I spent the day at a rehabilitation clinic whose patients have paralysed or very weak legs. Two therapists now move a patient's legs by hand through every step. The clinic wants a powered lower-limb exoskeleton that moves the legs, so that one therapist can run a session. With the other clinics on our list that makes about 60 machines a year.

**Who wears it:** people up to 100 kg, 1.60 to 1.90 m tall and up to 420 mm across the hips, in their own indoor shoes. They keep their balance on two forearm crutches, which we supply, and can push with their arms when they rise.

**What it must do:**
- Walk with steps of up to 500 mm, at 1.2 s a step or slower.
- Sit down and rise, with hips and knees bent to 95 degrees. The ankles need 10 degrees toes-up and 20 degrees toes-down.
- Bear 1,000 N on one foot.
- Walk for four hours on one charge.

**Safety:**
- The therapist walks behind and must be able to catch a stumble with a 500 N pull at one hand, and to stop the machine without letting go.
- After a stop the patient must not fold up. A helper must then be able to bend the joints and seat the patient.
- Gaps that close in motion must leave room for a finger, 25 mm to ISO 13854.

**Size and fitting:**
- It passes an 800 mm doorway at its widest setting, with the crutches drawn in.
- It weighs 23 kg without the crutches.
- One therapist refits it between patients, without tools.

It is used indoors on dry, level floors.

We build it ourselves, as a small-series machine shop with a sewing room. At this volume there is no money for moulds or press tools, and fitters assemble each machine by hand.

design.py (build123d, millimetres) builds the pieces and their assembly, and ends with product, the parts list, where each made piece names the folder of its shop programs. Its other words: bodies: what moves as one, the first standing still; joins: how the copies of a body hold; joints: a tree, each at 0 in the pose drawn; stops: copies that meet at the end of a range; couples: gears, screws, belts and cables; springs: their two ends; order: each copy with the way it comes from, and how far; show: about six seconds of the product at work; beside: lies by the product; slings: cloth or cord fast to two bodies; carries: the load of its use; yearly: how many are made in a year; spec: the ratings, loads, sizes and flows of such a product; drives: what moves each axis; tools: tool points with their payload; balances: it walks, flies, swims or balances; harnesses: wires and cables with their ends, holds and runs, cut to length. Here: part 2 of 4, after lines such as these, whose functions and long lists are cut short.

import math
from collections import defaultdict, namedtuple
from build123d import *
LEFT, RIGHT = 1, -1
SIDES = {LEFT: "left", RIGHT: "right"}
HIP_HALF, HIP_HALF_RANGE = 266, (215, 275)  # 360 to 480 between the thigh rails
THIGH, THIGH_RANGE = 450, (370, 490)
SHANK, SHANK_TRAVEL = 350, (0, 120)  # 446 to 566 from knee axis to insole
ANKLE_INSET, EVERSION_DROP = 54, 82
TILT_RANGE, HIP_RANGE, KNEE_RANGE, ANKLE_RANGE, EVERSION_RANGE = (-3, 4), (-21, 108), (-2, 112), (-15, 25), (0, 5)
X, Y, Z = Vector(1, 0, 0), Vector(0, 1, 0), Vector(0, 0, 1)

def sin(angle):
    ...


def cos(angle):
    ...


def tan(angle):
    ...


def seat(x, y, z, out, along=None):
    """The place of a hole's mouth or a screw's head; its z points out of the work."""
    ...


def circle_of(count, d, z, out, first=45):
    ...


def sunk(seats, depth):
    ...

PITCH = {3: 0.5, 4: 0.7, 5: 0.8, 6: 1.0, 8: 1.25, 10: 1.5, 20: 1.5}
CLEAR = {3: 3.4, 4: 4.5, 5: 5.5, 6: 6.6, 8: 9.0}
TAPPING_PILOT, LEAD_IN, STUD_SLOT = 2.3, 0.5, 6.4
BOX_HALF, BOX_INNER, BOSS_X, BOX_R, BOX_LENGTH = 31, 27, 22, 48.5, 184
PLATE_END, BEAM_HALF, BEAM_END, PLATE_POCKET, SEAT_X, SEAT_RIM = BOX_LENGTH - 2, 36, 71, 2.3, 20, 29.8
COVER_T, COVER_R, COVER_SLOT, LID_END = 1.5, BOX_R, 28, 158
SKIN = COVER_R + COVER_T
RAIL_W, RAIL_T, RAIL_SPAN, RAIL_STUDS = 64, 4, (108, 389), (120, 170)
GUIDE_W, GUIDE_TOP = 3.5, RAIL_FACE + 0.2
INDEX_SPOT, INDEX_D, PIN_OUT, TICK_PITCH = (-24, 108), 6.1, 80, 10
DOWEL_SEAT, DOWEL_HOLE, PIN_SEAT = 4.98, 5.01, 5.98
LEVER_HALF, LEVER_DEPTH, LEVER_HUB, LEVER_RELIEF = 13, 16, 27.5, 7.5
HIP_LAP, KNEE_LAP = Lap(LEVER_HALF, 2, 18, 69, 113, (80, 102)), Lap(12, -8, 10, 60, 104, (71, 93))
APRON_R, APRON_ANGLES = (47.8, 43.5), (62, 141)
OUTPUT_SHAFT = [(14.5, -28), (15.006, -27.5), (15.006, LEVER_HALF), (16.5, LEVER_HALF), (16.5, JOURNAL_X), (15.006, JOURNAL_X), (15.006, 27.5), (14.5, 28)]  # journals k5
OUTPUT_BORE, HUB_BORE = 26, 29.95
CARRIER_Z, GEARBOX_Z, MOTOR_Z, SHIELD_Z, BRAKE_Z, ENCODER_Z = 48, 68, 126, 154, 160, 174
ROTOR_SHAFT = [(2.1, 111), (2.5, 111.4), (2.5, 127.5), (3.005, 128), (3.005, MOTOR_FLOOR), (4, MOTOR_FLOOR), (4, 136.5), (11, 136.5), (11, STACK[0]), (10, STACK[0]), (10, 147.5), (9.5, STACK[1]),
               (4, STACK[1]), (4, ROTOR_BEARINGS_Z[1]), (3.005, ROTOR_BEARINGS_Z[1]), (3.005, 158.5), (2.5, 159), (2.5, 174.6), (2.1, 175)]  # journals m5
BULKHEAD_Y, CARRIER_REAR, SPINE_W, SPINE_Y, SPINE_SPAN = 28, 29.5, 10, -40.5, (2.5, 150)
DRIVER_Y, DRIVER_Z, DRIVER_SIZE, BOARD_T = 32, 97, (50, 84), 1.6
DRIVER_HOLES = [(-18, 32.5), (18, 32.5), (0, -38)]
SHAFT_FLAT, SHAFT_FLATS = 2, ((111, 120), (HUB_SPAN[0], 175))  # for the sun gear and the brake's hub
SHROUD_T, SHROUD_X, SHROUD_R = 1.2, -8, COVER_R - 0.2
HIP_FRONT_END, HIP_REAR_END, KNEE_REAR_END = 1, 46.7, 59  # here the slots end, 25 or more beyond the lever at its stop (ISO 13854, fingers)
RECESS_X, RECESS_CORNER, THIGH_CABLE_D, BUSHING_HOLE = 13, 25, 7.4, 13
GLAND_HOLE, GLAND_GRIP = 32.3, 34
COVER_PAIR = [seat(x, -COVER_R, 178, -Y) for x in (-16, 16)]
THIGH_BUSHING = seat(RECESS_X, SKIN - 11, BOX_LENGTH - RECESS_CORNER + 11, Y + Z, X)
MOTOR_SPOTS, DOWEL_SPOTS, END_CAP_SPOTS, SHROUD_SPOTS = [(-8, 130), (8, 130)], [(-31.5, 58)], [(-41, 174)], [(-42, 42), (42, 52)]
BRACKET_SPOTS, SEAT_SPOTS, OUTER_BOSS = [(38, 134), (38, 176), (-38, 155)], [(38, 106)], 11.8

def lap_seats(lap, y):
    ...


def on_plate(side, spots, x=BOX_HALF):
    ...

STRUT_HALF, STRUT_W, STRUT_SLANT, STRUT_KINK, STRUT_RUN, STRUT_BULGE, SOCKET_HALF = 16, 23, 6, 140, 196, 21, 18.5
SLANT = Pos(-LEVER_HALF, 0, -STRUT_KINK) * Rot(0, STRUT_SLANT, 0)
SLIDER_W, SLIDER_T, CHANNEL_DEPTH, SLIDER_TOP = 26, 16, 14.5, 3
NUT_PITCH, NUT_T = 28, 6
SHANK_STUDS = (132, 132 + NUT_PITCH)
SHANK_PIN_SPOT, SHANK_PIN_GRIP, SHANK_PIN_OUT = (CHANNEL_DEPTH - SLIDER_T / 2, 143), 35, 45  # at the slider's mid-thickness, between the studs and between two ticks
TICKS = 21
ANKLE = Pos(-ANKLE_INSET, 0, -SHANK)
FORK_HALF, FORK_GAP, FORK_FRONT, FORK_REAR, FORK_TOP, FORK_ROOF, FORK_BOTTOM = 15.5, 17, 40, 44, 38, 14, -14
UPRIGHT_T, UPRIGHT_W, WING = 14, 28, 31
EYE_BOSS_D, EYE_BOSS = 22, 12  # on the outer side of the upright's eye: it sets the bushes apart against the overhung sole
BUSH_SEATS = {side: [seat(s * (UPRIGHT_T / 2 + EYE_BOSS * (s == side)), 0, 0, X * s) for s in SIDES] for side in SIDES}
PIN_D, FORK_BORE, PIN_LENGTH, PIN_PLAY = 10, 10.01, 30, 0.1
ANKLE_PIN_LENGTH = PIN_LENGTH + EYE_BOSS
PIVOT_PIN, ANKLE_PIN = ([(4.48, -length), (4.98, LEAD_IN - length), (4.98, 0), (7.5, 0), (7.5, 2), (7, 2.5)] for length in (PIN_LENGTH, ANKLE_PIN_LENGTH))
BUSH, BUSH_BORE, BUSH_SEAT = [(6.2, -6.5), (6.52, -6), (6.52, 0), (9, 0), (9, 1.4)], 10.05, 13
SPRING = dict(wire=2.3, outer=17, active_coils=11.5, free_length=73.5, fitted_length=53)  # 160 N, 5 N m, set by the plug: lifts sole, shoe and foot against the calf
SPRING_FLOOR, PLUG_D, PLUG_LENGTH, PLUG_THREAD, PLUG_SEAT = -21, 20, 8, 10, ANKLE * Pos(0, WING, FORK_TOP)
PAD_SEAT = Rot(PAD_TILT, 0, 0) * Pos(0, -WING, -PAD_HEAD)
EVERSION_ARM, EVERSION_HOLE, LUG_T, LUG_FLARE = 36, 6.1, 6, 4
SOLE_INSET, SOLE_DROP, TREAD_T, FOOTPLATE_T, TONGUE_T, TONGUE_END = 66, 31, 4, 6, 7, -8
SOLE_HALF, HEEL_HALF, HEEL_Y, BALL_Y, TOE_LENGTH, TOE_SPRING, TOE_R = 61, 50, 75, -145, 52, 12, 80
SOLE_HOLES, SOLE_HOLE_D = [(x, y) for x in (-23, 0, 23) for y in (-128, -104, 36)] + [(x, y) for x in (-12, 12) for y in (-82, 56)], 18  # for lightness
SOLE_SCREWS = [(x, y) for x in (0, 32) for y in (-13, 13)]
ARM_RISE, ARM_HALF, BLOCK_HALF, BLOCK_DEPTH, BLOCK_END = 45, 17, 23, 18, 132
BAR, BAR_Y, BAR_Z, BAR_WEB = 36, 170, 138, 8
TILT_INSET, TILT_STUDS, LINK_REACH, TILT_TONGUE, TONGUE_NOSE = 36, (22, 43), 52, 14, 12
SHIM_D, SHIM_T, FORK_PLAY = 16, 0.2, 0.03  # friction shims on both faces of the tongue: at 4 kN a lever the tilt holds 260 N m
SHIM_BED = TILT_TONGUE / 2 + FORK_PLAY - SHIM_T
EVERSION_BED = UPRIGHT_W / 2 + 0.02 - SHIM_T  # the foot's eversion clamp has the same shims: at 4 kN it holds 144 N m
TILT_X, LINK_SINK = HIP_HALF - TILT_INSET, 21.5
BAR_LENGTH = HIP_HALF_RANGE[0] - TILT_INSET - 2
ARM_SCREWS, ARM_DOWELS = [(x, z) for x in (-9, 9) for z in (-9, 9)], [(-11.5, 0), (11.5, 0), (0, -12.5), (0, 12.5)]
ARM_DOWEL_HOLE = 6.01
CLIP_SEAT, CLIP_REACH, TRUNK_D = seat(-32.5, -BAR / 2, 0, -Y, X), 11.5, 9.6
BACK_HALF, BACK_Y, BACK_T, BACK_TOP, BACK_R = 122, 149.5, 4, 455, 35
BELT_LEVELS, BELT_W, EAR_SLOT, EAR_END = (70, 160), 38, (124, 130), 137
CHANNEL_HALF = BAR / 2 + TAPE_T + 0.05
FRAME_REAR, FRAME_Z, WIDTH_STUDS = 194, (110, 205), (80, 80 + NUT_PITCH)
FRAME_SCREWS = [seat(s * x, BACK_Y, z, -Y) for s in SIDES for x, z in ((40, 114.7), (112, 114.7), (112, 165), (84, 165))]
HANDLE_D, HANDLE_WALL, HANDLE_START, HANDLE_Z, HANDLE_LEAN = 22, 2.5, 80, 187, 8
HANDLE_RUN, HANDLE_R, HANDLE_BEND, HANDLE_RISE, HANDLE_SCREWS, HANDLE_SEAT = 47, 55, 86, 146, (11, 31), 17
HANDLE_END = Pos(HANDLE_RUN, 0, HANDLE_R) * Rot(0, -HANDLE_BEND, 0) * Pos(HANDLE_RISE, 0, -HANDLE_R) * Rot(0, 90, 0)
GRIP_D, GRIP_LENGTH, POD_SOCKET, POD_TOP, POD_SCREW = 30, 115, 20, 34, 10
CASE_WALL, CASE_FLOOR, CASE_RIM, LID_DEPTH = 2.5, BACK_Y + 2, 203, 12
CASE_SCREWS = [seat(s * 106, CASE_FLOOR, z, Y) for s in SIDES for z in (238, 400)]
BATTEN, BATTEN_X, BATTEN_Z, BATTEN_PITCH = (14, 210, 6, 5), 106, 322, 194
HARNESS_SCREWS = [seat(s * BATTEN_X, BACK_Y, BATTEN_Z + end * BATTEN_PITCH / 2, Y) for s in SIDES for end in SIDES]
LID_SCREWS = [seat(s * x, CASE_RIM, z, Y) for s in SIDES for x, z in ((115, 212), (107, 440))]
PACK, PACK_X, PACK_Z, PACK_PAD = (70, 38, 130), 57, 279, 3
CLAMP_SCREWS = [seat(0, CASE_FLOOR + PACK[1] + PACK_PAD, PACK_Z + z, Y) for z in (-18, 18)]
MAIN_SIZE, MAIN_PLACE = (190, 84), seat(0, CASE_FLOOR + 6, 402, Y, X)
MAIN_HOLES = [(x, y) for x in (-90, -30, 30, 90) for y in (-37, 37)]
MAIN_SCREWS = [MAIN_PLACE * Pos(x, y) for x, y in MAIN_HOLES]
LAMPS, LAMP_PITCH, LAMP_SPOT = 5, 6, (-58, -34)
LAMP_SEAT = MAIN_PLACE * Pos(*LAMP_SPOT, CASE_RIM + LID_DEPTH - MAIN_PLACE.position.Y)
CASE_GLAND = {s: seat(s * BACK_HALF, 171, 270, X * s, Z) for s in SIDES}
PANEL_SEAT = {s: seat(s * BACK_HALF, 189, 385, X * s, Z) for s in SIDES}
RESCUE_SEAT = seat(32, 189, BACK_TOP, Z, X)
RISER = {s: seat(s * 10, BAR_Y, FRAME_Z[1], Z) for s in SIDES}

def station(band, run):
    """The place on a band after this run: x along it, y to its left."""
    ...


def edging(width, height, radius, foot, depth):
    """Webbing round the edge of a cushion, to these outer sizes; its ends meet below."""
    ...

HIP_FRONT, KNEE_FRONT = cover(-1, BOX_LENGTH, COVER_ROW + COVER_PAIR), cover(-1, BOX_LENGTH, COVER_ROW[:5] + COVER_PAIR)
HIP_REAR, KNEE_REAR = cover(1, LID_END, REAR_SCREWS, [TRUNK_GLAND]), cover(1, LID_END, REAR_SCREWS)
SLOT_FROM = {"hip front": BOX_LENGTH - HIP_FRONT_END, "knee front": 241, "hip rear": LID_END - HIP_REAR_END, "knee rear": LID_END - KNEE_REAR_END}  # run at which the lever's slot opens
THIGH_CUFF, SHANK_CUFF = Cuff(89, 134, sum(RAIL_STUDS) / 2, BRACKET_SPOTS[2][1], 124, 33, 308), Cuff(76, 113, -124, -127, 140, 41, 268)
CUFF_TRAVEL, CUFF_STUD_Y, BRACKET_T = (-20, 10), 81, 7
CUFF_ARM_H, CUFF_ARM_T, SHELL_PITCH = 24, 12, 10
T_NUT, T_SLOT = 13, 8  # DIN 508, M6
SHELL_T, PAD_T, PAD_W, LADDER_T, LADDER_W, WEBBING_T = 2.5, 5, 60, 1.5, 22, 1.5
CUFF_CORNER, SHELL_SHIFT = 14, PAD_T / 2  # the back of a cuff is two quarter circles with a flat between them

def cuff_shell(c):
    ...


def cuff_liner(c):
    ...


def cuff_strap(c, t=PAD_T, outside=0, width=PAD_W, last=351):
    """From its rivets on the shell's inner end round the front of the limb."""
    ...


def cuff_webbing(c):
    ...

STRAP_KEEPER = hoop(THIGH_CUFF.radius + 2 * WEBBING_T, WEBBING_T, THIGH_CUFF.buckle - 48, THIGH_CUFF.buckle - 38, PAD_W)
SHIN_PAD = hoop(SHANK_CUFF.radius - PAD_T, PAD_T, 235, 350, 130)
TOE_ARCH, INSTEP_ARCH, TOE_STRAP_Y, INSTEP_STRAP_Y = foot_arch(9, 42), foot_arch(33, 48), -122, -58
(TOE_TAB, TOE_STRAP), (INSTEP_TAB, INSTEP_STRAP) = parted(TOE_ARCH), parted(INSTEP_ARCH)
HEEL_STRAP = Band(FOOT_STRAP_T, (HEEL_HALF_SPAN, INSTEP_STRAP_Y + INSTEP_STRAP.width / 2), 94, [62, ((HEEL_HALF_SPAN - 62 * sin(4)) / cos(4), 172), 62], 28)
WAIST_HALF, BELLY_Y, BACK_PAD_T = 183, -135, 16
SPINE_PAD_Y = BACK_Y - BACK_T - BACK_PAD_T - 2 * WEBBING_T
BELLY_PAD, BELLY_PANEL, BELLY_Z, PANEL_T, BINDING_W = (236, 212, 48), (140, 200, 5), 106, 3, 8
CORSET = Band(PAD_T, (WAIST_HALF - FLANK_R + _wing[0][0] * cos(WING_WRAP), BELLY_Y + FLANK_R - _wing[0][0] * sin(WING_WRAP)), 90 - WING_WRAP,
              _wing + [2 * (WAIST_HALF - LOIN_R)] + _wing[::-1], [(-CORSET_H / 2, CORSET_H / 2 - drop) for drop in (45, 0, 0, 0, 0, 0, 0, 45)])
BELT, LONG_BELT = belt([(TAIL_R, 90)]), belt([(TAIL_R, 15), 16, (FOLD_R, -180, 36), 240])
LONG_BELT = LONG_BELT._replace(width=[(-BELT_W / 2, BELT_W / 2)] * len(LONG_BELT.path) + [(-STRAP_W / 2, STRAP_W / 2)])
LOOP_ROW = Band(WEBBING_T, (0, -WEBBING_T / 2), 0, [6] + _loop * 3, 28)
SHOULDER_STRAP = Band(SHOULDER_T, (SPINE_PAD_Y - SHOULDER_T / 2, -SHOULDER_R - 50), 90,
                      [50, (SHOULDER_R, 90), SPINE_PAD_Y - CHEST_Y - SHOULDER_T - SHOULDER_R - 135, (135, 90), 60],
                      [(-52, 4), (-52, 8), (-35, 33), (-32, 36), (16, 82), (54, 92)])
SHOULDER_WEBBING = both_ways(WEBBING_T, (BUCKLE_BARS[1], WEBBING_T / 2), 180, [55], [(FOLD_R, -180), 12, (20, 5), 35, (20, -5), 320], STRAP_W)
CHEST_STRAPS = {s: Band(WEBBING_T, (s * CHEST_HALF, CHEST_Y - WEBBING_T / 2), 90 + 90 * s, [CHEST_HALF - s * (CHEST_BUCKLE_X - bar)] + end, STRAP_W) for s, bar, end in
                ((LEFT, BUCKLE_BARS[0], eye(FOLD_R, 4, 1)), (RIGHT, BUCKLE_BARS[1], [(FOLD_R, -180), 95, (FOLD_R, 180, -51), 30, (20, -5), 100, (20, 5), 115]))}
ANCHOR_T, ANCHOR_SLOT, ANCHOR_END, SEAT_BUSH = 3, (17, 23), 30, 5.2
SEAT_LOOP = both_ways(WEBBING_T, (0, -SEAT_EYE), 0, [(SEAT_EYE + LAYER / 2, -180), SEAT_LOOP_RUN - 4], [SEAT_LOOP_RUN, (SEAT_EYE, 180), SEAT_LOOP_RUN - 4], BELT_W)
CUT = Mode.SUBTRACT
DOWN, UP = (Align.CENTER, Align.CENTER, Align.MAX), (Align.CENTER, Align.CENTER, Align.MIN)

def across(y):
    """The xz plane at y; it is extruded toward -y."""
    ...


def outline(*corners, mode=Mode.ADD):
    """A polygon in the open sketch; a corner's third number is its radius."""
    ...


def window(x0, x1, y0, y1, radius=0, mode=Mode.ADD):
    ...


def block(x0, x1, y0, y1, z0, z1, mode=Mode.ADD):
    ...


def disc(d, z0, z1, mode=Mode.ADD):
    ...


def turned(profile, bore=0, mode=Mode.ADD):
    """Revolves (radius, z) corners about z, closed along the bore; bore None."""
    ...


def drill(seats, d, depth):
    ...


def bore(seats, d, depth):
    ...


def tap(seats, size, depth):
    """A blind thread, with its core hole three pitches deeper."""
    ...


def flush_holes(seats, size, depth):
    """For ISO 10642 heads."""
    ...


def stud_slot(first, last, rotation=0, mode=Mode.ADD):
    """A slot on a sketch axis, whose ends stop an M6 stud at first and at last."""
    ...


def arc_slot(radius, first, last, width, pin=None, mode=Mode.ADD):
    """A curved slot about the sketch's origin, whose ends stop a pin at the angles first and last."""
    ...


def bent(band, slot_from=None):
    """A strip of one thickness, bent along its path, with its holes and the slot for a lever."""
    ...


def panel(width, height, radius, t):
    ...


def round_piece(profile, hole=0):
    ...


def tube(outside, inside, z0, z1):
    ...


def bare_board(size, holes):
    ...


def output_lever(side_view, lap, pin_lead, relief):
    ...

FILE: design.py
def make_knee_lever():  # its apron keeps the slot in front of the knee shut at every angle
    lap, (full, low), (ramp, end) = KNEE_LAP, APRON_R, APRON_ANGLES

    def ahead(radius, angle):
        return -radius * sin(angle), -radius * cos(angle)

    ramp_end = ramp + math.degrees(math.acos(low / full))  # from here it passes under the cover spine
    with BuildSketch() as side_view:
        with BuildLine():
            RadiusArc(ahead(full, 0), ahead(full, ramp), full)
            Line(ahead(full, ramp), ahead(low, ramp_end))
            RadiusArc(ahead(low, ramp_end), ahead(low, end), low)
            Polyline(ahead(low, end), (0, 0), ahead(full, 0))
        make_face()
        Circle(LEVER_HUB)
        outline((-LEVER_DEPTH, 0), (-LEVER_DEPTH, 5 - lap.start, 2), (lap.front, 5 - lap.start, 4.5), (lap.front, -lap.end, 1), (lap.rear, -lap.end, 4), (lap.rear, 0))
        for corner, radius in (((lap.rear, -LEVER_HUB), 12), (ahead(LEVER_HUB, end), 4.5), ((-LEVER_DEPTH, -full), 4.5)):
            fillet(side_view.vertices().sort_by_distance((*corner, 0))[0], radius)
        arc_slot((LEVER_HUB + low - 2.5) / 2, 270 - end + 16, 270 - 40, low - 2.5 - LEVER_HUB - 0.4, mode=CUT)
    return output_lever(side_view.sketch, lap, 0, lap.start - 1.5)


def make_output_shaft():
    return round_piece(OUTPUT_SHAFT, OUTPUT_BORE)


def make_rotor_shaft():
    with BuildPart() as shaft:
        turned(ROTOR_SHAFT)
        for span in SHAFT_FLATS:
            block(SHAFT_FLAT, 3, -3, 3, *span, CUT)
    return shaft.part


def gear_shroud(rear_wall, front_wall=None):
    """Lines the lever's slot. Behind it wheel and pinion run in grease, and the board stays dry."""
    t, hub, roof, reach, top = SHROUD_T, LEVER_HUB + 0.5, CARRIER_Z - 0.1 - SHROUD_T, BOX_INNER - 0.2, rear_wall[-1][1]
    hood = [(22.2, roof), (22.2, 38), (15.5, hub)]
    with BuildSketch() as well:
        outline((-2 * BOX_R, -BOX_R), (2 * BOX_R, -BOX_R), (2 * BOX_R, top), *rear_wall[::-1], *hood, *[(-y, z) for y, z in hood[::-1]], (-2 * BOX_R, roof))
    with BuildSketch() as walls:
        offset(well.sketch, t, kind=Kind.INTERSECTION)
        with Locations((0, BOX_R)):
            SlotCenterToCenter(2 * BOX_R, 2 * SHROUD_R, rotation=90, mode=Mode.INTERSECT)
    with BuildPart() as shroud:
        extrude(Plane.YZ.offset(SHROUD_X - t) * walls.sketch, reach - SHROUD_X + t)
        extrude(Plane.YZ.offset(SHROUD_X) * well.sketch, 2 * BOX_HALF, mode=CUT)
        if front_wall:
            block(SHROUD_X, reach, -SHROUD_R, -hub - 0.1, front_wall, front_wall + t)
        with BuildSketch(Plane.YZ.offset(SHROUD_X)):  # the rim round the wheel
            Circle(SHROUD_R)
            window(-hood[0][0], hood[0][0], 0, roof + t)
            Circle(SHROUD_R - 1.6, mode=CUT)
            window(t - hood[0][0], hood[0][0] - t, 0, 2 * BOX_R, mode=CUT)
        extrude(amount=-reach - SHROUD_X)
        block(-COVER_SLOT / 2 - 3, SHROUD_X, SHROUD_R - t, SHROUD_R, 0, max(top, SHROUD_SPOTS[1][1]) + t)
        with BuildSketch(Plane.YZ.offset(SHROUD_X)), Locations(*SHROUD_SPOTS):
            RectangleRounded(10.4, 10.4, 3)
        extrude(amount=-BOX_INNER - SHROUD_X)
        drill([seat(SHROUD_X, 0, 0, X)], 2 * hub - 0.2, t)
        for s in SIDES:  # it fits round the cheeks' beams and the cover spine
            block(s * (BOSS_X - 0.2), s * BOX_HALF, -BEAM_HALF - 0.3, BEAM_HALF + 0.3, 0, GEARBOX_Z, CUT)
        drill([seat(BOX_HALF, 0, 0, X)], 2 * SEAT_RIM + 0.6, BOX_HALF - SEAT_X + 0.3)
        block(-SPINE_W / 2 - 0.2, SPINE_W / 2 + 0.2, -BOX_R, SPINE_Y + 0.2, roof - 1, CARRIER_Z, CUT)
        block(LEVER_HALF + 0.7, BOX_HALF, -6.3, 6.3, hub - 1, hub + 2, CUT)  # the encoder's head looks through here
        drill(on_plate(-1, SHROUD_SPOTS, BOX_INNER), TAPPING_PILOT, 8)
    return shroud.part


def make_hip_shroud():
    return gear_shroud([(SHROUD_R, HIP_REAR_END)], HIP_FRONT_END)


def make_knee_shroud():  # it steps round the carrier and the board
    step, board = CARRIER_REAR + 0.3 + SHROUD_T, DRIVER_Z - DRIVER_SIZE[1] / 2 - 0.5 - SHROUD_T
    return gear_shroud([(step, HIP_REAR_END), (step, board), (38, board), (SHROUD_R, KNEE_REAR_END)])


def make_end_cap():
    inner = BOX_INNER - 0.3

    def corner(size):
        outline((SKIN, BOX_LENGTH), (SKIN - size, BOX_LENGTH), (SKIN, BOX_LENGTH - size))

    with BuildPart() as cap:
        block(-BOX_HALF, BOX_HALF, -COVER_R, SKIN, PLATE_END, BOX_LENGTH)
        block(-BOX_HALF, BOX_HALF, COVER_R, SKIN, LID_END, BOX_LENGTH)
        block(-inner, inner, COVER_R - 1, SKIN, LID_END, BOX_LENGTH)
        block(-BOX_INNER, BOX_INNER, -COVER_R, -36, 169, PLATE_END)
        block(-10, 10, -COVER_R + 2, -36, 169, PLATE_END, CUT)
        with BuildSketch(Plane.YZ.offset(RECESS_X)):  # the cable leaves by a slanted recess, so that the boxes can close up
            corner(RECESS_CORNER + 2 * math.sqrt(2))
        extrude(amount=12, both=True)
        with BuildSketch(Plane.YZ.offset(RECESS_X)):
            corner(RECESS_CORNER)
        extrude(amount=10, both=True, mode=CUT)
        block(-BOX_HALF, BOX_HALF, 0, SKIN, LID_END - 5, LID_END + 0.3, CUT)
        drill([THIGH_BUSHING], BUSHING_HOLE, 2.1)
        drill(COVER_PAIR, TAPPING_PILOT, 10)
        for side in SIDES:
            drill(on_plate(side, END_CAP_SPOTS, BOX_INNER), TAPPING_PILOT, 7)
    return cap.part


def make_hip_front_cover():
    return bent(HIP_FRONT, SLOT_FROM["hip front"])


def make_knee_front_cover():
    return bent(KNEE_FRONT, SLOT_FROM["knee front"])


def make_hip_rear_cover():
    return bent(HIP_REAR, SLOT_FROM["hip rear"])


def make_knee_rear_cover():
    return bent(KNEE_REAR, SLOT_FROM["knee rear"])


def make_driver_board():
    return bare_board(DRIVER_SIZE, DRIVER_HOLES)


# ================================================================ Thigh rails and cuffs
def make_thigh_rail():
    lengths = range(THIGH_RANGE[0], THIGH_RANGE[1] + 1, TICK_PITCH)
    with BuildPart() as rail:
        with BuildSketch():
            window(*RAIL_SPAN, -RAIL_W / 2, RAIL_W / 2, 8)
            stud_slot(THIGH_RANGE[0] - RAIL_STUDS[1], THIGH_RANGE[1] - RAIL_STUDS[0], mode=CUT)
            with Locations(*[(z, 0) for z in RAIL_STUDS], *[(length - INDEX_SPOT[1], s * INDEX_SPOT[0]) for length in lengths for s in SIDES]):
                Circle(INDEX_D / 2, mode=CUT)
        extrude(amount=RAIL_T)
        with BuildSketch():  # pockets where it lies on the hip box
            for s in SIDES:
                window(RAIL_SPAN[0] + 5, PLATE_END - 6, s * 8, s * (RAIL_W / 2 - 5), 6.5)
        extrude(amount=RAIL_T - 1.6, mode=CUT)
        with BuildSketch(Plane.XY.offset(RAIL_T)):  # thigh length scale, read at the end of the knee box
            with Locations(*[(length - BOX_LENGTH, 14.5) for length in lengths]):
                SlotOverall(9, 3.4, rotation=90)
        extrude(amount=-0.3, mode=CUT)
    return rail.part


def radial(radius, angle, z=0, way=1):
    return seat(radius * cos(angle), radius * sin(angle), z, Vector(cos(angle), sin(angle)) * way, Vector(-sin(angle), cos(angle)))


def make_thigh_bracket():
    """It bridges the inner rail and keeps it in its guides; its tail guides the cuff's arm. Its origin lies on the thigh's axis."""
    face, level, jaw = THIGH_CUFF.inset - GUIDE_TOP - BRACKET_T, THIGH_CUFF.arm_level, CUFF_ARM_H / 2 + 0.1
    (rear, low), _, (front_y, _) = BRACKET_SPOTS
    half = [(front_y - 8, 8, 6), (rear - 5, level - low + 8, 8), (rear + 8, level - low + 8, 7), (rear + 12, jaw + 4, 7), (CUFF_STUD_Y + 24, jaw + 4, 4)]
    with BuildPart() as bracket:
        with BuildSketch(Plane.YZ.offset(face)):
            outline(*half, *[(y, -z, r) for y, z, r in half[::-1]])
            stud_slot(*[CUFF_STUD_Y + end for end in CUFF_TRAVEL], mode=CUT)
        extrude(amount=BRACKET_T)
        with BuildSketch(Plane.YZ.offset(face)):
            for s in SIDES:
                window(rear + 18, CUFF_STUD_Y + 18, s * jaw, s * (jaw + 4))
        extrude(amount=-3)
        with BuildSketch(Plane.YZ.offset(face + BRACKET_T)):  # for lightness
            window(front_y + 9, 14, -8, 8, 6.5)
        extrude(amount=2 - BRACKET_T, mode=CUT)
        flush_holes([seat(face, y, z - level, -X) for y, z in BRACKET_SPOTS], 5, BRACKET_T)
    return bracket.part


def shell_seats(cuff, count):
    return [seat(SHELL_SHIFT + SHELL_PITCH * (k - (count - 1) / 2), cuff.radius, 0, -Y) for k in range(count)]


def cuff_arm(cuff, face, t, front_end):
    """Adds the angle that carries a shell from behind: one leg lies on this face, the other reaches past the middle of the limb."""
    tip = SHELL_SHIFT - 2.2 * SHELL_PITCH
    with BuildSketch(mode=Mode.PRIVATE) as plan:
        outline((face, front_end, 1), (face, cuff.radius + CUFF_ARM_T, 3), (face - 25, cuff.radius + CUFF_ARM_T, 40), (tip, cuff.radius + 7, 3), (tip, cuff.radius, 1),
                (face - t, cuff.radius, 8), (face - t, front_end, 3))
    extrude(plan.sketch, CUFF_ARM_H / 2, both=True)
    drill(shell_seats(cuff, 4), 5, CUFF_ARM_T)


def make_thigh_arm():
    face = THIGH_CUFF.inset - GUIDE_TOP - BRACKET_T
    with BuildPart() as arm:
        cuff_arm(THIGH_CUFF, face, 9, CUFF_STUD_Y - 22)
        drill([seat(face, CUFF_STUD_Y, 0, X)], 6, 14)
    return arm.part


def make_shank_arm():
    face = SHANK_CUFF.inset - LEVER_HALF
    nut = T_NUT - 2 * math.sqrt((T_SLOT / 2) ** 2 - (T_SLOT / 2 - 0.15) ** 2)  # its corners meet the slot's round ends
    with BuildPart() as arm:
        cuff_arm(SHANK_CUFF, face, CUFF_ARM_T, -CUFF_TRAVEL[1] - STRUT_HALF)
        with BuildSketch(Plane.YZ.offset(face)), Locations((-sum(CUFF_TRAVEL) / 2, 0)):
            SlotCenterToCenter(CUFF_TRAVEL[1] - CUFF_TRAVEL[0] + nut, T_SLOT)
        extrude(amount=-CUFF_ARM_T, mode=CUT)
    return arm.part


def make_thigh_shell():
    return bent(cuff_shell(THIGH_CUFF))


def make_thigh_liner():
    return bent(cuff_liner(THIGH_CUFF))


def make_thigh_strap():
    return bent(cuff_strap(THIGH_CUFF))


def make_thigh_webbing():
    return bent(cuff_webbing(THIGH_CUFF))


def make_strap_keeper():
    return bent(STRAP_KEEPER)


def make_shank_webbing():
    return bent(cuff_webbing(SHANK_CUFF))


def make_shank_shell():
    return bent(cuff_shell(SHANK_CUFF))


def make_shank_liner():
    return bent(cuff_liner(SHANK_CUFF))


def make_shank_strap():
    return bent(cuff_strap(SHANK_CUFF))


def make_shin_pad():
    return bent(SHIN_PAD)


# ================================================================ Shank, ankle and foot
def slanted(out, down, *radius):
    """A corner of the shank's front view, measured from the kink along the slanted inner face."""
    spot = (SLANT * Pos(out, 0, -down)).position
    return (spot.X, spot.Z, *radius)


INNER_FACE = Plane(SLANT * seat(0, 0, 0, X, -Z))


def make_shank_strut_left():
    lap, top, shoulder = KNEE_LAP, -KNEE_LAP.start, SHANK_CUFF.arm_level + CUFF_ARM_H / 2 + 0.1  # the cuff's arm slides along this shoulder
    with BuildPart() as strut:
        with BuildSketch(Plane.XZ):
            outline((-SOCKET_HALF, top, 4), (-SOCKET_HALF, shoulder), (-LEVER_HALF, shoulder), slanted(0, 0, 20), slanted(0, STRUT_RUN), slanted(STRUT_W, STRUT_RUN, 2), slanted(STRUT_W, 90, 200),
                    (STRUT_BULGE, -138, 20), (STRUT_BULGE, -110, 10), (SOCKET_HALF, -96, 20), (SOCKET_HALF, top, 4))
        extrude(amount=STRUT_HALF, both=True)
        with BuildSketch(across(STRUT_HALF)):  # socket for the knee lever: its cheeks take the sideways moment
            window(-lap.half - 0.03, lap.half + 0.03, -lap.end - 6.5, 0, 6.5)
        extrude(amount=STRUT_HALF - lap.front, mode=CUT)
        block(-STRUT_BULGE, STRUT_BULGE, lap.rear, STRUT_HALF, -86, top, CUT)
        with BuildSketch(INNER_FACE.offset(-2)):  # the slider's channel
            window(SLIDER_TOP + SHANK_TRAVEL[0] - 7, STRUT_RUN + 10, -SLIDER_W / 2 - 0.1, SLIDER_W / 2 + 0.1, 6.5)
        extrude(amount=CHANNEL_DEPTH + 2, mode=CUT)
        for last, depth in ((112, 19), (46, 24)):  # lightening pocket under the slider
            with BuildSketch(INNER_FACE):
                window(2, last, -9, 9, 6.5)
            extrude(amount=depth, mode=CUT)
        with BuildSketch(across(-STRUT_HALF)):  # length scale
            with Locations(*[slanted(9, STRUT_RUN - 8 - TICK_PITCH * k) for k in range(TICKS)]):
                SlotOverall(13, 3.4, rotation=-STRUT_SLANT)
        extrude(amount=-0.5, mode=CUT)
        flush_holes(lap_seats(lap, -STRUT_HALF), 8, STRUT_HALF)
        drill([SLANT * seat(STRUT_W, 0, -down, X) for down in SHANK_STUDS], STUD_SLOT, STRUT_W)
        drill([SLANT * seat(SHANK_PIN_SPOT[0], -STRUT_HALF, -SHANK_PIN_SPOT[1], -Y)], INDEX_D, 2 * STRUT_HALF)
        drill([seat(STRUT_BULGE, 0, SHANK_CUFF.arm_level, X)], CLEAR[6], STRUT_BULGE + LEVER_HALF)
    return strut.part


def mirrored(piece, plane=Plane.YZ):
    with BuildPart() as other:
        add(piece)
        mirror(about=plane, mode=Mode.REPLACE)
    return other.part


def make_shank_strut_right():
    return mirrored(make_shank_strut_left())


def make_shank_slider_left():
    cheek, heel = FORK_HALF - ANKLE_INSET, STRUT_RUN - SHANK_TRAVEL[0] + 1
    with BuildPart() as slider:
        with BuildSketch(INNER_FACE.offset(CHANNEL_DEPTH)):
            window(SLIDER_TOP, heel + 2, -SLIDER_W / 2, SLIDER_W / 2)
            stud_slot(SHANK_STUDS[0] - SHANK_TRAVEL[1], SHANK_STUDS[1] - SHANK_TRAVEL[0], mode=CUT)
        extrude(amount=-SLIDER_T)
        with BuildSketch(Plane.XZ):  # the crank in to the ankle
            outline((cheek - 3, FORK_TOP - SHANK), (cheek, FORK_TOP - SHANK), (cheek, slanted(-5, heel)[1], 4.2), slanted(STRUT_W, heel),
                    (slanted(STRUT_W, heel + 26)[0], FORK_BOTTOM - SHANK, 18), (cheek - 3, FORK_BOTTOM - SHANK))
        extrude(amount=STRUT_HALF, both=True)
        with BuildSketch(Plane.XZ):  # web between blade and block
            inner, level = CHANNEL_DEPTH - SLIDER_T, (SHANK - FORK_TOP - STRUT_KINK - (CHANNEL_DEPTH - SLIDER_T) * sin(STRUT_SLANT)) / cos(STRUT_SLANT)
            outline((cheek - 3, FORK_TOP - SHANK), slanted(inner, level, 4.2), slanted(inner, level - 6), slanted(3, level - 6), slanted(3, heel + 2), (cheek - 3, slanted(3, heel + 2)[1]))
        extrude(amount=SLIDER_W / 2, both=True)
        with BuildSketch(Plane(ANKLE * seat(0, 0, 0, X, Y))):  # ankle block
            outline((FORK_REAR, FORK_TOP, 3), (FORK_REAR, FORK_ROOF - 3, 4), (20, FORK_BOTTOM, 8), (-20, FORK_BOTTOM, 8), (-FORK_FRONT, FORK_ROOF - 3, 4), (-FORK_FRONT, FORK_TOP, 3))
        extrude(amount=FORK_HALF, both=True)
        with BuildSketch(Plane(ANKLE * seat(0, 0, 0, -Y, X))):
            window(-FORK_GAP / 2, FORK_GAP / 2, 2 * FORK_BOTTOM, FORK_ROOF)
        extrude(amount=FORK_REAR, both=True, mode=CUT)
        with BuildSketch(Plane(ANKLE * Pos(0, 0, FORK_ROOF))):  # pocket for the eye's boss, open below
            window(0, FORK_GAP / 2 + EYE_BOSS, -SLIDER_W / 2, SLIDER_W / 2, 4.2)
        extrude(amount=FORK_BOTTOM - FORK_ROOF, mode=CUT)
        with BuildSketch(Plane(ANKLE * seat(-FORK_HALF, 0, 0, X, Y))):  # for lightness
            window(9 - WING, WING - 14, FORK_ROOF + 5, FORK_TOP - 4, 6.5)
        extrude(amount=22, mode=CUT)
        pin = [ANKLE * seat(-FORK_HALF, 0, 0, -X)]
        bore(pin, FORK_BORE, ANKLE_PIN_LENGTH - PIN_PLAY)
        drill(pin, CLEAR[5], BAR + EYE_BOSS)
        drill(sunk(pin, BAR + EYE_BOSS), 10.5, 25 - EYE_BOSS)
        drill([ANKLE * seat(0, -WING, FORK_TOP, Z)], 10, FORK_TOP - FORK_ROOF)
        drill([PLUG_SEAT], PLUG_D - PITCH[PLUG_D], FORK_TOP - FORK_BOTTOM)
        drill([PLUG_SEAT], PLUG_D, PLUG_THREAD)
        lengths = range(SHANK_TRAVEL[0], SHANK_TRAVEL[1] + 1, TICK_PITCH)
        drill([SLANT * seat(SHANK_PIN_SPOT[0], -SLIDER_W / 2, length - SHANK_PIN_SPOT[1], -Y) for length in lengths], INDEX_D, SLIDER_W)
    return slider.part


def make_shank_slider_right():
    return mirrored(make_shank_slider_left())


def make_nut_plate():
    with BuildPart() as plate:
        with BuildSketch():
            RectangleRounded(NUT_PITCH + 14, 16, 6)
        extrude(amount=NUT_T)
        drill(circle_of(2, NUT_PITCH, NUT_T, Z, 0), 6, NUT_T)
    return plate.part


def make_pivot_pin():
    with BuildPart() as pin:
        turned(PIVOT_PIN)
        tap([seat(0, 0, -PIN_LENGTH, -Z)], 5, 12)
    return pin.part


def make_ankle_pin():
    with BuildPart() as pin:
        turned(ANKLE_PIN)
        tap([seat(0, 0, -ANKLE_PIN_LENGTH, -Z)], 5, 12)
    return pin.part


def make_ankle_bush():
    return round_piece(BUSH, BUSH_BORE)


def make_ankle_spring():
    return tube(SPRING["outer"], SPRING["outer"] - 2 * SPRING["wire"], 0, SPRING["fitted_length"])


def make_foot_upright_left():
    def on_wing(y, *radius):
        spot = (PAD_SEAT * Pos(0, WING + y)).position
        return (spot.Y, spot.Z, *radius)

    def on_heel(y):  # this face meets the fork's roof with the toes down
        return y, (FORK_ROOF - y * sin(ANKLE_RANGE[1])) / cos(ANKLE_RANGE[1])

    stem, foot = UPRIGHT_W / 2, -EVERSION_DROP - 8
    with BuildPart() as upright:
        with BuildSketch(Plane.YZ) as side_view:  # the wings meet the stop screw in front and the spring behind
            outline((0, 12), on_heel(10), on_heel(18), (18, SPRING_FLOOR, 3.5), (WING + 9, SPRING_FLOOR, 1), (WING + 9, SPRING_FLOOR - 8, 3), (stem, SPRING_FLOOR - 12, 6), (stem, foot, 1),
                    (-stem, foot, 1), (-stem, -33, 6), (-WING - 7, -20, 5), on_wing(-WING - 8, 1), on_wing(0))
            Circle(12)
            fillet(side_view.vertices().sort_by_distance((*on_wing(-12), 0))[0], 3.5)
        extrude(amount=UPRIGHT_T / 2, both=True)
        with BuildSketch(Plane.YZ.offset(UPRIGHT_T / 2)):
            Circle(EYE_BOSS_D / 2)
        extrude(amount=EYE_BOSS)
        bore(BUSH_SEATS[LEFT], BUSH_SEAT, UPRIGHT_T + EYE_BOSS)
        bore([PAD_SEAT], PIN_SEAT, 8)
        drill([Pos(0, WING, SPRING_FLOOR)], 6, 12)
        drill([seat(0, s * (stem + 1), EVERSION_ARM - EVERSION_DROP, Y * s) for s in SIDES], SHIM_D + 0.4, stem + 1 - EVERSION_BED)  # beds for the friction shims
        drill([seat(0, -stem, z - EVERSION_DROP, -Y) for z in (0, EVERSION_ARM)], EVERSION_HOLE, UPRIGHT_W)  # eversion pivot and clamp stud
    return upright.part


def make_foot_upright_right():
    return mirrored(make_foot_upright_left())


def make_sole_bracket():
    floor, half, tip = TREAD_T + FOOTPLATE_T + TONGUE_T - SOLE_DROP, UPRIGHT_W / 2 + LUG_T, TONGUE_END - SOLE_INSET
    top = EVERSION_ARM + 7
    with BuildPart() as bracket:  # its tongue lies on the footplate, let into the insole
        with BuildSketch(Plane.XZ):
            outline((tip, floor), (-7, floor, 4.5), (-7, top, 6), (7 + LUG_FLARE, top, 6), (7, 0, 40), (7, floor - TONGUE_T, 8), (tip, floor - TONGUE_T))
        extrude(amount=half, both=True)
        with BuildSketch(Plane.YZ):
            window(-UPRIGHT_W / 2 - 0.02, UPRIGHT_W / 2 + 0.12, -12.5, 2 * EVERSION_ARM, 4.2)
        extrude(amount=8 + LUG_FLARE, both=True, mode=CUT)
        with BuildSketch(Plane.XZ):  # eversion pivot and clamp slot
            Circle(EVERSION_HOLE / 2)
            arc_slot(EVERSION_ARM, 90 - EVERSION_RANGE[1], 90 - EVERSION_RANGE[0], STUD_SLOT, 6)
        extrude(amount=half, both=True, mode=CUT)
        drill([seat(x - SOLE_INSET, y, floor, Z) for x, y in SOLE_SCREWS], 6, TONGUE_T)
    return bracket.part


def sole_screws(*sides):
    return [seat(x, y, TREAD_T, -Z) for x, y in sorted({(s * x, y) for s in sides for x, y in SOLE_SCREWS})]


def strap_screws():
    return [(s * station(band, band.holes[0][0]).position.X, y) for band, y in ((TOE_STRAP, TOE_STRAP_Y), (INSTEP_STRAP, INSTEP_STRAP_Y)) for s in SIDES]


def sole_plan(layer, side=LEFT):
    """The level part of a layer of the sole, from the ball of the foot back."""
    gap = UPRIGHT_W / 2 + LUG_T + 1
    with BuildSketch(mode=Mode.PRIVATE) as plan:
        half = [(SOLE_HALF, BALL_Y), (SOLE_HALF, -95, 200), (HEEL_HALF, -5, 200), (HEEL_HALF, HEEL_Y, HEEL_HALF - 4)]
        outline(*half, *[(-c[0], *c[1:]) for c in half[::-1]])
        if layer == "plate":
            with Locations(*SOLE_HOLES):
                Circle(SOLE_HOLE_D / 2, mode=CUT)
        if layer == "insole":
            window(side * (TONGUE_END - 1), side * SOLE_HALF, -gap, gap, mode=CUT)
            for s in SIDES:
                window(s * (INSTEP_STRAP.start[0] - 1), s * 2 * SOLE_HALF, TOE_STRAP_Y - TOE_STRAP.width / 2, INSTEP_STRAP_Y + INSTEP_STRAP.width / 2 + 1, 1, CUT)
    return plan.sketch


def toe_plan():
    with BuildSketch(mode=Mode.PRIVATE) as plan:
        outline((SOLE_HALF, 0), (-SOLE_HALF, 0), (-SOLE_HALF, -TOE_LENGTH, 48), (SOLE_HALF, -TOE_LENGTH, 48))
    return plan.sketch


def sole_layer(layer, z, t):
    """Adds a layer of the sole, with its toe turned up."""
    extrude(Pos(0, 0, z) * sole_plan(layer), t)
    with BuildSketch(across(BALL_Y), mode=Mode.PRIVATE) as section:
        window(-SOLE_HALF, SOLE_HALF, z, z + t)
    revolve(section.sketch, Axis((0, BALL_Y, TOE_R), -X), TOE_SPRING)
    extrude(Pos(0, BALL_Y, TOE_R) * Rot(-TOE_SPRING, 0, 0) * Pos(0, 0, z - TOE_R) * toe_plan(), t)


def make_footplate():
    top = TREAD_T + FOOTPLATE_T
    with BuildPart() as plate:
        sole_layer("plate", TREAD_T, FOOTPLATE_T)
        flush_holes(sole_screws(*SIDES), 6, FOOTPLATE_T)
        drill([seat(x, y, top, Z) for x, y in strap_screws()], 4, FOOTPLATE_T)
    return plate.part


def make_tread():
    with BuildPart() as tread:
        sole_layer("tread", 0, TREAD_T)
    return tread.part


def make_insole_left():
    with BuildPart() as insole:
        sole_layer("insole", TREAD_T + FOOTPLATE_T, TONGUE_T)
    return insole.part


def make_insole_right():
    return mirrored(make_insole_left())


def make_toe_strap():
    return bent(TOE_STRAP)


def make_instep_strap():
    return bent(INSTEP_STRAP)


def make_heel_strap():
    return bent(HEEL_STRAP)


def make_toe_tab():
    return bent(TOE_TAB)


def make_instep_tab():
    return bent(INSTEP_TAB)


# ================================================================ Pelvis and back
ARM_VIEW = (Rot(0, 180, 0) * Rot(ARM_RISE, 0, 0)).inverse()  # the upright pelvis, seen from the hip lever


def make_pelvis_arm():
    face, low, high = BAR_Y - BAR / 2, BAR_Z - BAR / 2, BAR_Z + BAR / 2
    skew = LEVER_DEPTH / cos(ARM_RISE)

    def upright(y, z, *radius):
        spot = (ARM_VIEW * Pos(0, y, z)).position
        return (spot.Y, spot.Z, *radius)

    with BuildPart() as arm:
        with BuildSketch(Plane.YZ):
            outline((-LEVER_DEPTH, 5 - BLOCK_END), upright(high * tan(ARM_RISE) - skew, high, 12), upright(face, high), upright(face, low),
                    upright(low * tan(ARM_RISE) + skew, low, 8), (LEVER_DEPTH, 5 - BLOCK_END))
        extrude(amount=ARM_HALF, both=True)
        with BuildSketch(Plane.YZ):  # hip block
            window(-BLOCK_DEPTH, BLOCK_DEPTH, -BLOCK_END, -HIP_LAP.start, 1)
        extrude(amount=BLOCK_HALF, both=True)
        with BuildSketch(across(BLOCK_DEPTH)):  # socket for the hip lever and a pocket, both from below
            window(-HIP_LAP.half - 0.03, HIP_LAP.half + 0.03, -HIP_LAP.end - 6.5, 0, 6.5)
        extrude(amount=BLOCK_DEPTH - HIP_LAP.front, mode=CUT)
        with BuildSketch(across(BLOCK_DEPTH)):
            window(-13.5, 13.5, -178, -HIP_LAP.end - 10, 6.5)
        extrude(amount=BLOCK_DEPTH + LEVER_DEPTH - 3.5, mode=CUT)
        flush_holes(lap_seats(HIP_LAP, -BLOCK_DEPTH), 8, BLOCK_DEPTH + HIP_LAP.front)
        tap([ARM_VIEW * seat(x, face, BAR_Z + z, Y) for x, z in ARM_SCREWS], 6, 12)
        bore([ARM_VIEW * seat(x, face, BAR_Z + z, Y) for x, z in ARM_DOWELS], ARM_DOWEL_HOLE, 9)
    return arm.part


def make_corner_link():
    """Its origin lies on the tilt axis. Its fork takes the hip's torque across the whole height of the bar's tongue."""
    with BuildPart() as link:
        with BuildSketch():
            window(-LINK_REACH, TILT_INSET + ARM_HALF, -BAR / 2, BAR / 2)
            window(-2 * LINK_REACH, TONGUE_NOSE + 8, -TILT_TONGUE / 2 - FORK_PLAY, TILT_TONGUE / 2 + FORK_PLAY, 6.5, CUT)
        extrude(amount=BAR / 2, both=True)
        screws = [seat(TILT_INSET + x, BAR / 2, z, Y) for x, z in ARM_SCREWS]
        drill(screws, CLEAR[6], BAR)
        drill(screws, 11, LINK_SINK)
        bore([seat(TILT_INSET + x, -BAR / 2, z, -Y) for x, z in ARM_DOWELS], PIN_SEAT, 8.5)
        bore([seat(0, -BAR / 2, 0, -Y)], PIN_D, PIN_LENGTH - PIN_PLAY)
        drill([seat(0, -BAR / 2, 0, -Y)], CLEAR[5], BAR)
        drill([seat(-r, 0, 0, Y) for r in TILT_STUDS], 6, BAR / 2)
        drill([seat(-r, 0, 0, -Y) for r in TILT_STUDS], CLEAR[6], BAR / 2)
        tap([CLIP_SEAT], 4, 7.5)
    return link.part

def make_pelvis_bar_left():
    root = -LINK_REACH - 2
    with BuildPart() as bar:
        with BuildSketch(across(BAR / 2)):
            window(-BAR_LENGTH, TONGUE_NOSE, -BAR / 2, BAR / 2, 2)
            stud_slot(WIDTH_STUDS[0] + TILT_INSET - HIP_HALF_RANGE[1], WIDTH_STUDS[1] + TILT_INSET - HIP_HALF_RANGE[0], mode=CUT)
            for radius in TILT_STUDS:
                arc_slot(radius, 180 - TILT_RANGE[1], 180 - TILT_RANGE[0], STUD_SLOT, 6, CUT)
        extrude(amount=BAR)
        for s in SIDES:  # the tongue, with a bed for the shims between its two lands
            block(root, BAR, s * TILT_TONGUE / 2, s * BAR, -BAR, BAR, CUT)
            with BuildSketch(across(s * SHIM_BED)):
                window(root, BAR, -SHIM_D / 2 - 3.5, SHIM_D / 2 + 3.5, 3.5)
            extrude(amount=-s, mode=CUT)
        with BuildSketch(across(BAR / 2 - BAR_WEB)):  # the nut plate runs in this pocket
            window(4 - BAR_LENGTH, -LINK_REACH - 9, -13, 13, 6.5)
        extrude(amount=BAR, mode=CUT)
        bore([seat(0, -SHIM_BED, 0, -Y)], PIN_D, TILT_TONGUE)
    return bar.part


def make_pelvis_bar_right():
    return mirrored(make_pelvis_bar_left())


def make_back_frame():
    with BuildPart() as frame:
        with BuildSketch(across(FRAME_REAR)):
            window(-BACK_HALF, BACK_HALF, *FRAME_Z, 4)
            for span in ((-104, -48), (-32, 32), (48, 104)):
                window(*span, FRAME_Z[0] - 20, FRAME_Z[0] + 5, 8.5, CUT)
        extrude(amount=FRAME_REAR - BACK_Y)
        block(-BACK_HALF, BACK_HALF, BACK_Y, BAR_Y + BAR / 2, BAR_Z - CHANNEL_HALF, BAR_Z + CHANNEL_HALF, CUT)
        block(-BACK_HALF, BACK_HALF, BAR_Y + BAR / 2, FRAME_REAR, BAR_Z + 27, FRAME_Z[1], CUT)
        with BuildSketch(across(BAR_Y + BAR / 2 - 2.5)):
            window(5 - HANDLE_START, HANDLE_START - 5, BAR_Z + BAR / 2 + 5, FRAME_Z[1] - 3, 8.5)
        extrude(amount=FRAME_REAR - BACK_Y, mode=CUT)
        with BuildSketch(across(FRAME_REAR)):
            window(-66, 66, BAR_Z - 22, BAR_Z + 22, 8.5)
        extrude(amount=3, mode=CUT)
        tap(FRAME_SCREWS, 5, 10)
        drill(RISER.values(), 9, 5)
        for s in SIDES:
            drill([seat(s * x, FRAME_REAR, BAR_Z, Y) for x in WIDTH_STUDS], STUD_SLOT, 6)
            socket = [seat(s * BACK_HALF, BAR_Y, HANDLE_Z, X * s)]
            bore(socket, HANDLE_D + 0.2, BACK_HALF - HANDLE_START)
            drill(socket, 9, BACK_HALF - HANDLE_START + 6)
            drill(sunk(handle_screws(s), -10), 11.5, 10)
            drill(handle_screws(s), 6.1, HANDLE_SEAT)
            drill(sunk(handle_screws(s), HANDLE_SEAT), 6, 22)
    return frame.part


def handle_place(side):
    return Pos(side * HANDLE_START, BAR_Y, HANDLE_Z) * Rot(-HANDLE_LEAN, 0, 0) * Rot(0, 0, 90 - 90 * side)


def handle_screws(side):
    return [handle_place(side) * seat(x, side * HANDLE_SEAT, 0, Y * side) for x in HANDLE_SCREWS]


def back_outline(bottom, inset=0, mode=Mode.ADD):
    half = [(BACK_HALF - inset, bottom + inset, max(6 - inset, 1)), (BACK_HALF - inset, BACK_TOP - inset, BACK_R - inset)]
    outline(*half, *[(-x, z, r) for x, z, r in half[::-1]], mode=mode)


def make_back_plate():
    with BuildPart() as plate:
        with BuildSketch(across(BACK_Y)):
            back_outline(FRAME_Z[0] - 4)
            for s in SIDES:  # ears for the belts
                low, high = BELT_LEVELS[0] - BELT_W / 2 - 9, BELT_LEVELS[1] + BELT_W / 2 + 9
                outline((s * 88, FRAME_Z[0]), (s * 114, low, 6), (s * EAR_END, low, 6), (s * EAR_END, high, 6), (s * 88, high + 50))
                for z in BELT_LEVELS:
                    window(s * EAR_SLOT[0], s * EAR_SLOT[1], z - BELT_W / 2 - 2, z + BELT_W / 2 + 2, 1.5, CUT)
            window(-94, 94, 340, 438, 15, CUT)  # for lightness; below it the plate is whole, and leads the hips' torque to the trunk
        extrude(amount=BACK_T)
        flush_holes(sunk(FRAME_SCREWS, -BACK_T), 5, BACK_T)
        drill(HARNESS_SCREWS, CLEAR[4], BACK_T)
        drill(CASE_SCREWS, 4, 8)
    return plate.part


def make_back_case():
    with BuildPart() as case:
        with BuildSketch(across(CASE_RIM)):
            back_outline(FRAME_Z[1] + 0.3)
        extrude(amount=CASE_RIM - BACK_Y)
        with BuildSketch(across(CASE_RIM)):
            back_outline(FRAME_Z[1] + 0.3, CASE_WALL)
        extrude(amount=CASE_RIM - CASE_FLOOR, mode=CUT)
        with BuildSketch(across(CASE_FLOOR)):  # battery trays
            with Locations((-PACK_X, PACK_Z), (PACK_X, PACK_Z)):
                RectangleRounded(PACK[0] + 4.6, PACK[2] + 4.6, 2)
                Rectangle(PACK[0] + 0.6, PACK[2] + 0.6, mode=CUT)
        extrude(amount=-14)
        for seats, d, insert in ((LID_SCREWS, 11, 5), (CLAMP_SCREWS, 12, 5), (MAIN_SCREWS, 8, 4)):
            with Locations(*seats):
                Cylinder(d / 2, seats[0].position.Y - CASE_FLOOR, align=DOWN)
            drill(seats, insert, insert + 2.5 if insert > 4 else 5.5)
        drill(CASE_SCREWS, CLEAR[4], 2)
        drill(sunk(HARNESS_SCREWS, -2), 9, 2)
        drill(sunk(RISER.values(), -3), 9, 3)
        drill(CASE_GLAND.values(), GLAND_HOLE, CASE_WALL)
        drill(sunk(CASE_GLAND.values(), COVER_T), GLAND_HOLE + 4, CASE_WALL - COVER_T)
        drill([PANEL_SEAT[LEFT]], 12.3, CASE_WALL)
        drill([PANEL_SEAT[RIGHT], RESCUE_SEAT], 16.3, CASE_WALL)
    return case.part


def make_back_lid():
    top = CASE_RIM + LID_DEPTH
    with BuildPart() as lid:
        with BuildSketch(across(top)):
            back_outline(FRAME_Z[1] + 0.3)
        extrude(amount=LID_DEPTH)
        fillet(lid.faces().sort_by(Axis.Y)[-1].edges(), 5)
        with BuildSketch(across(top - CASE_WALL)):
            back_outline(FRAME_Z[1] + 0.3, CASE_WALL + 1.8)
        extrude(amount=LID_DEPTH, mode=CUT)
        with BuildSketch(across(CASE_RIM)):  # lips that locate it in the case
            for s in SIDES:
                window(s * (BACK_HALF - CASE_WALL - 0.3), s * (BACK_HALF - CASE_WALL - 1.8), 230, 360)
            window(-70, 70, BACK_TOP - CASE_WALL - 1.8, BACK_TOP - CASE_WALL - 0.3)
        extrude(amount=3)
        with Locations(*LID_SCREWS):
            Cylinder(5.5, LID_DEPTH - 2, align=UP)
        drill(sunk(LID_SCREWS, -LID_DEPTH), CLEAR[4], LID_DEPTH)
        drill(sunk(LID_SCREWS, -LID_DEPTH), 8.2, LID_DEPTH - 2)
        with BuildSketch(across(top)):  # vents, which also let the sounder be heard
            with Locations((0, 232), (0, 408)), GridLocations(9, 0, 13, 1):
                SlotOverall(24, 2.5, rotation=90)
        extrude(amount=CASE_WALL, mode=CUT)
        with Locations(LAMP_SEAT):
            Box(LAMPS * LAMP_PITCH + 0.2, 4.2, CASE_WALL, align=DOWN, mode=CUT)
    return lid.part


def make_light_guide():  # carries the charge lamps' light to the lid
    half, reach = LAMPS * LAMP_PITCH / 2, CASE_RIM + LID_DEPTH - MAIN_PLACE.position.Y - 4
    with BuildPart() as guide:
        with BuildSketch(Plane.XZ):
            window(-half, half, -reach, 0)
            window(-half - 3, half + 3, 0, 2)
        extrude(amount=2, both=True)
    return guide.part


def make_battery_clamp():
    with BuildPart() as clamp:
        with BuildSketch(across(CLAMP_SCREWS[0].position.Y)):
            window(-PACK_X - 25, PACK_X + 25, PACK_Z - 28, PACK_Z + 28, 8)
        extrude(amount=-2)
        drill(sunk(CLAMP_SCREWS, -2), CLEAR[4], 2)
    return clamp.part


def make_battery_pad():  # squeezed by a quarter
    return panel(46, 52, 4, PACK_PAD + 1)


def make_main_board():
    return bare_board(MAIN_SIZE, MAIN_HOLES)


def make_handle():
    with BuildPart() as handle:
        with BuildLine(Plane.XZ):
            root = Line((0, 0), (HANDLE_RUN, 0))
            bend = JernArc(root @ 1, root % 1, HANDLE_R, HANDLE_BEND)
            Line(bend @ 1, bend @ 1 + (bend % 1) * HANDLE_RISE)
        with BuildSketch(Plane.YZ):
            Circle(HANDLE_D / 2)
            Circle(HANDLE_D / 2 - HANDLE_WALL, mode=CUT)
        sweep()
        drill([seat(x, HANDLE_D, 0, Y) for x in HANDLE_SCREWS], 6.1, 2 * HANDLE_D)
        drill([HANDLE_END * seat(0, HANDLE_D, -POD_SCREW, Y)], 3, 2 * HANDLE_D)
    return handle.part


POD_SCREWS = [seat(0, s * 16, -POD_SCREW, Y * s) for s in SIDES]


def make_switch_pod():
    with BuildPart() as pod:
        for z, width, depth in ((-POD_SOCKET, 30, 32), (0, 31, 32), (POD_TOP - 12, 34, 44), (POD_TOP, 32, 42)):
            with BuildSketch(Plane.XY.offset(z)):
                RectangleRounded(width, depth, 10)
        loft(ruled=True)
        bore([seat(0, 0, -POD_SOCKET, -Z)], HANDLE_D + 0.3, POD_SOCKET)
        disc(HANDLE_D - 1, 0, POD_TOP - CASE_WALL, CUT)
        disc(16.3, 0, POD_TOP, CUT)
        drill(POD_SCREWS, CLEAR[3], 6)
    return pod.part


# ================================================================ Harness
CUSHION_FOOT = FRAME_Z[0] - 20
BACK_GUSSET = edging(2 * BACK_HALF, BACK_TOP - CUSHION_FOOT, BACK_R, CUSHION_FOOT, BACK_PAD_T)
BELLY_BINDING = edging(BELLY_PAD[0] + 2 * WEBBING_T, BELLY_PAD[1] + 2 * WEBBING_T, BELLY_PAD[2] + WEBBING_T, -BELLY_PAD[1] / 2 - WEBBING_T, PAD_T)
BATTEN_THREADS = circle_of(2, BATTEN_PITCH, BATTEN[3], Z, 90)


def back_cushion(y, t, inset=0, screws=()):
    with BuildPart() as pad:
        with BuildSketch(across(y)):
            window(inset - BACK_HALF, BACK_HALF - inset, CUSHION_FOOT + inset, BACK_TOP - inset, BACK_R - inset)
        extrude(amount=t)
        if screws:
            drill(screws, CLEAR[4], BACK_T + t)
    return pad.part


def make_back_lining():
    return back_cushion(BACK_Y - BACK_T, WEBBING_T, screws=HARNESS_SCREWS)


def make_harness_batten():  # lies in the cushion and clamps its lining to the back plate
    with BuildPart() as batten:
        with BuildSketch():
            RectangleRounded(*BATTEN[:3])
        extrude(amount=BATTEN[3])
        drill(BATTEN_THREADS, 4, BATTEN[3])
    return batten.part


def make_back_pad():
    return back_cushion(BACK_Y - BACK_T - WEBBING_T, BACK_PAD_T, WEBBING_T)


def make_back_gusset():
    return bent(BACK_GUSSET)


def make_back_facing():
    return back_cushion(SPINE_PAD_Y + WEBBING_T, WEBBING_T)


def make_corset():
    return bent(CORSET)


def make_belly_pad():
    return panel(*BELLY_PAD, PAD_T)


def make_belly_binding():
    return bent(BELLY_BINDING)


def make_belly_panel():
    return panel(*BELLY_PANEL, PANEL_T)


def make_loop_row():
    return bent(LOOP_ROW)


def make_belt():
    return bent(BELT)


def make_long_belt():
    return bent(LONG_BELT)


def make_panel_binding():
    with BuildPart() as binding:
        with BuildSketch():
            RectangleRounded(*BELLY_PANEL)
            RectangleRounded(BELLY_PANEL[0] - 2 * BINDING_W, BELLY_PANEL[1] - 2 * BINDING_W, 1, mode=CUT)
        extrude(amount=1)
    return binding.part


def make_shoulder_webbing():
    return bent(SHOULDER_WEBBING)


def make_shoulder_strap_left():
    return bent(SHOULDER_STRAP)


def make_shoulder_strap_right():
    return mirrored(make_shoulder_strap_left(), Plane.XY)


def make_chest_strap_left():
    return bent(CHEST_STRAPS[LEFT])


def make_chest_strap_right():
    return bent(CHEST_STRAPS[RIGHT])


def make_seat_anchor():  # swivels on its bush
    half = [(-10, 7, 6), (ANCHOR_SLOT[0] - 4, BELT_W / 2 + 8, 6), (ANCHOR_END, BELT_W / 2 + 8, 6)]
    with BuildPart() as anchor:
        with BuildSketch():
            outline(*half, *[(x, -y, r) for x, y, r in half[::-1]])
            Circle(4.6, mode=CUT)
            window(*ANCHOR_SLOT, -BELT_W / 2 - 2, BELT_W / 2 + 2, 1.5, CUT)
        extrude(amount=ANCHOR_T)
    return anchor.part


def make_seat_loop():
    return bent(SEAT_LOOP)


def make_seat_strap():
    return bent(SEAT_STRAP)


# ================================================================ Bought parts
def make_screw(standard, size, length):
    r, tip = size / 2, min(0.12 * size, 0.6)
    head = {"ISO4762": {3: 5.5, 4: 7, 5: 8.5, 6: 10}.get(size), "ISO7380": {6: 10.5}.get(size, 1.9 * size), "ISO10642": 2.24 * size, "TAPPING": 5.5}[standard] / 2
    crown = {"ISO4762": [(r, 0), (head, 0), (head, 0.9 * size), (0.9 * head, size)],
             "ISO7380": [(r, 0), (head, 0), (head, 0.2 * size, 0.2 * size), (0.45 * head, 0.55 * size)],
             "ISO10642": [(r, r - head), (head, 0)],
             "TAPPING": [(r, 0), (head, 0), (head, 1.4, 0.8), (0.65 * head, 2.4)]}[standard]
    with BuildPart() as screw:
        turned([(r - tip, -length), (r, tip - length), *crown])
        with BuildSketch(Plane.XY.offset(crown[-1][1])):
            RegularPolygon((0.4 if standard == "ISO4762" else 0.32) * size, 6, major_radius=False)
        extrude(amount=-0.42 * size, mode=CUT)
    return screw.part


def make_binding_screw(length):
    with BuildPart() as screw:
        turned([(1.5, -length), (2, 0.5 - length), (2, 0), (6, 0), (6, 0.6), (4.5, 1.2)])
        with BuildSketch(Plane.XY.offset(1.2)):
            RegularPolygon(1.25, 6, major_radius=False)
        extrude(amount=-2, mode=CUT)
    return screw.part


def hexagon(flats, z0, z1):
    with BuildSketch(Plane.XY.offset(z0), mode=Mode.PRIVATE) as section:
        RegularPolygon(flats / 2, 6, major_radius=False)
    extrude(section.sketch, z1 - z0)


def make_nut(size, flats, height):
    with BuildPart() as nut:
        hexagon(flats, 0, height)
        disc(size, 0, height, CUT)
    return nut.part


def make_dowel(d, length):
    return round_piece([(0.4 * d, 0), (d / 2, 0.1 * d), (d / 2, length - 0.1 * d), (0.4 * d, length)])


def make_rivet(grip):
    return round_piece([(1, -grip - 2.4), (3, -grip - 1.5, 2), (3.5, -grip), (2, -grip), (2, 0), (3.5, 0), (3, 1.5, 2), (1, 2.4)])


def make_set_screw(size, length, key):
    with BuildPart() as screw:
        turned([(size / 2 - 0.35, -length), (size / 2, 0.35 - length), (size / 2, 0)])
        with BuildSketch():
            RegularPolygon(key / 2, 6, major_radius=False)
        extrude(amount=-0.4 * length if size < length else 2 - length, mode=CUT)
    return screw.part
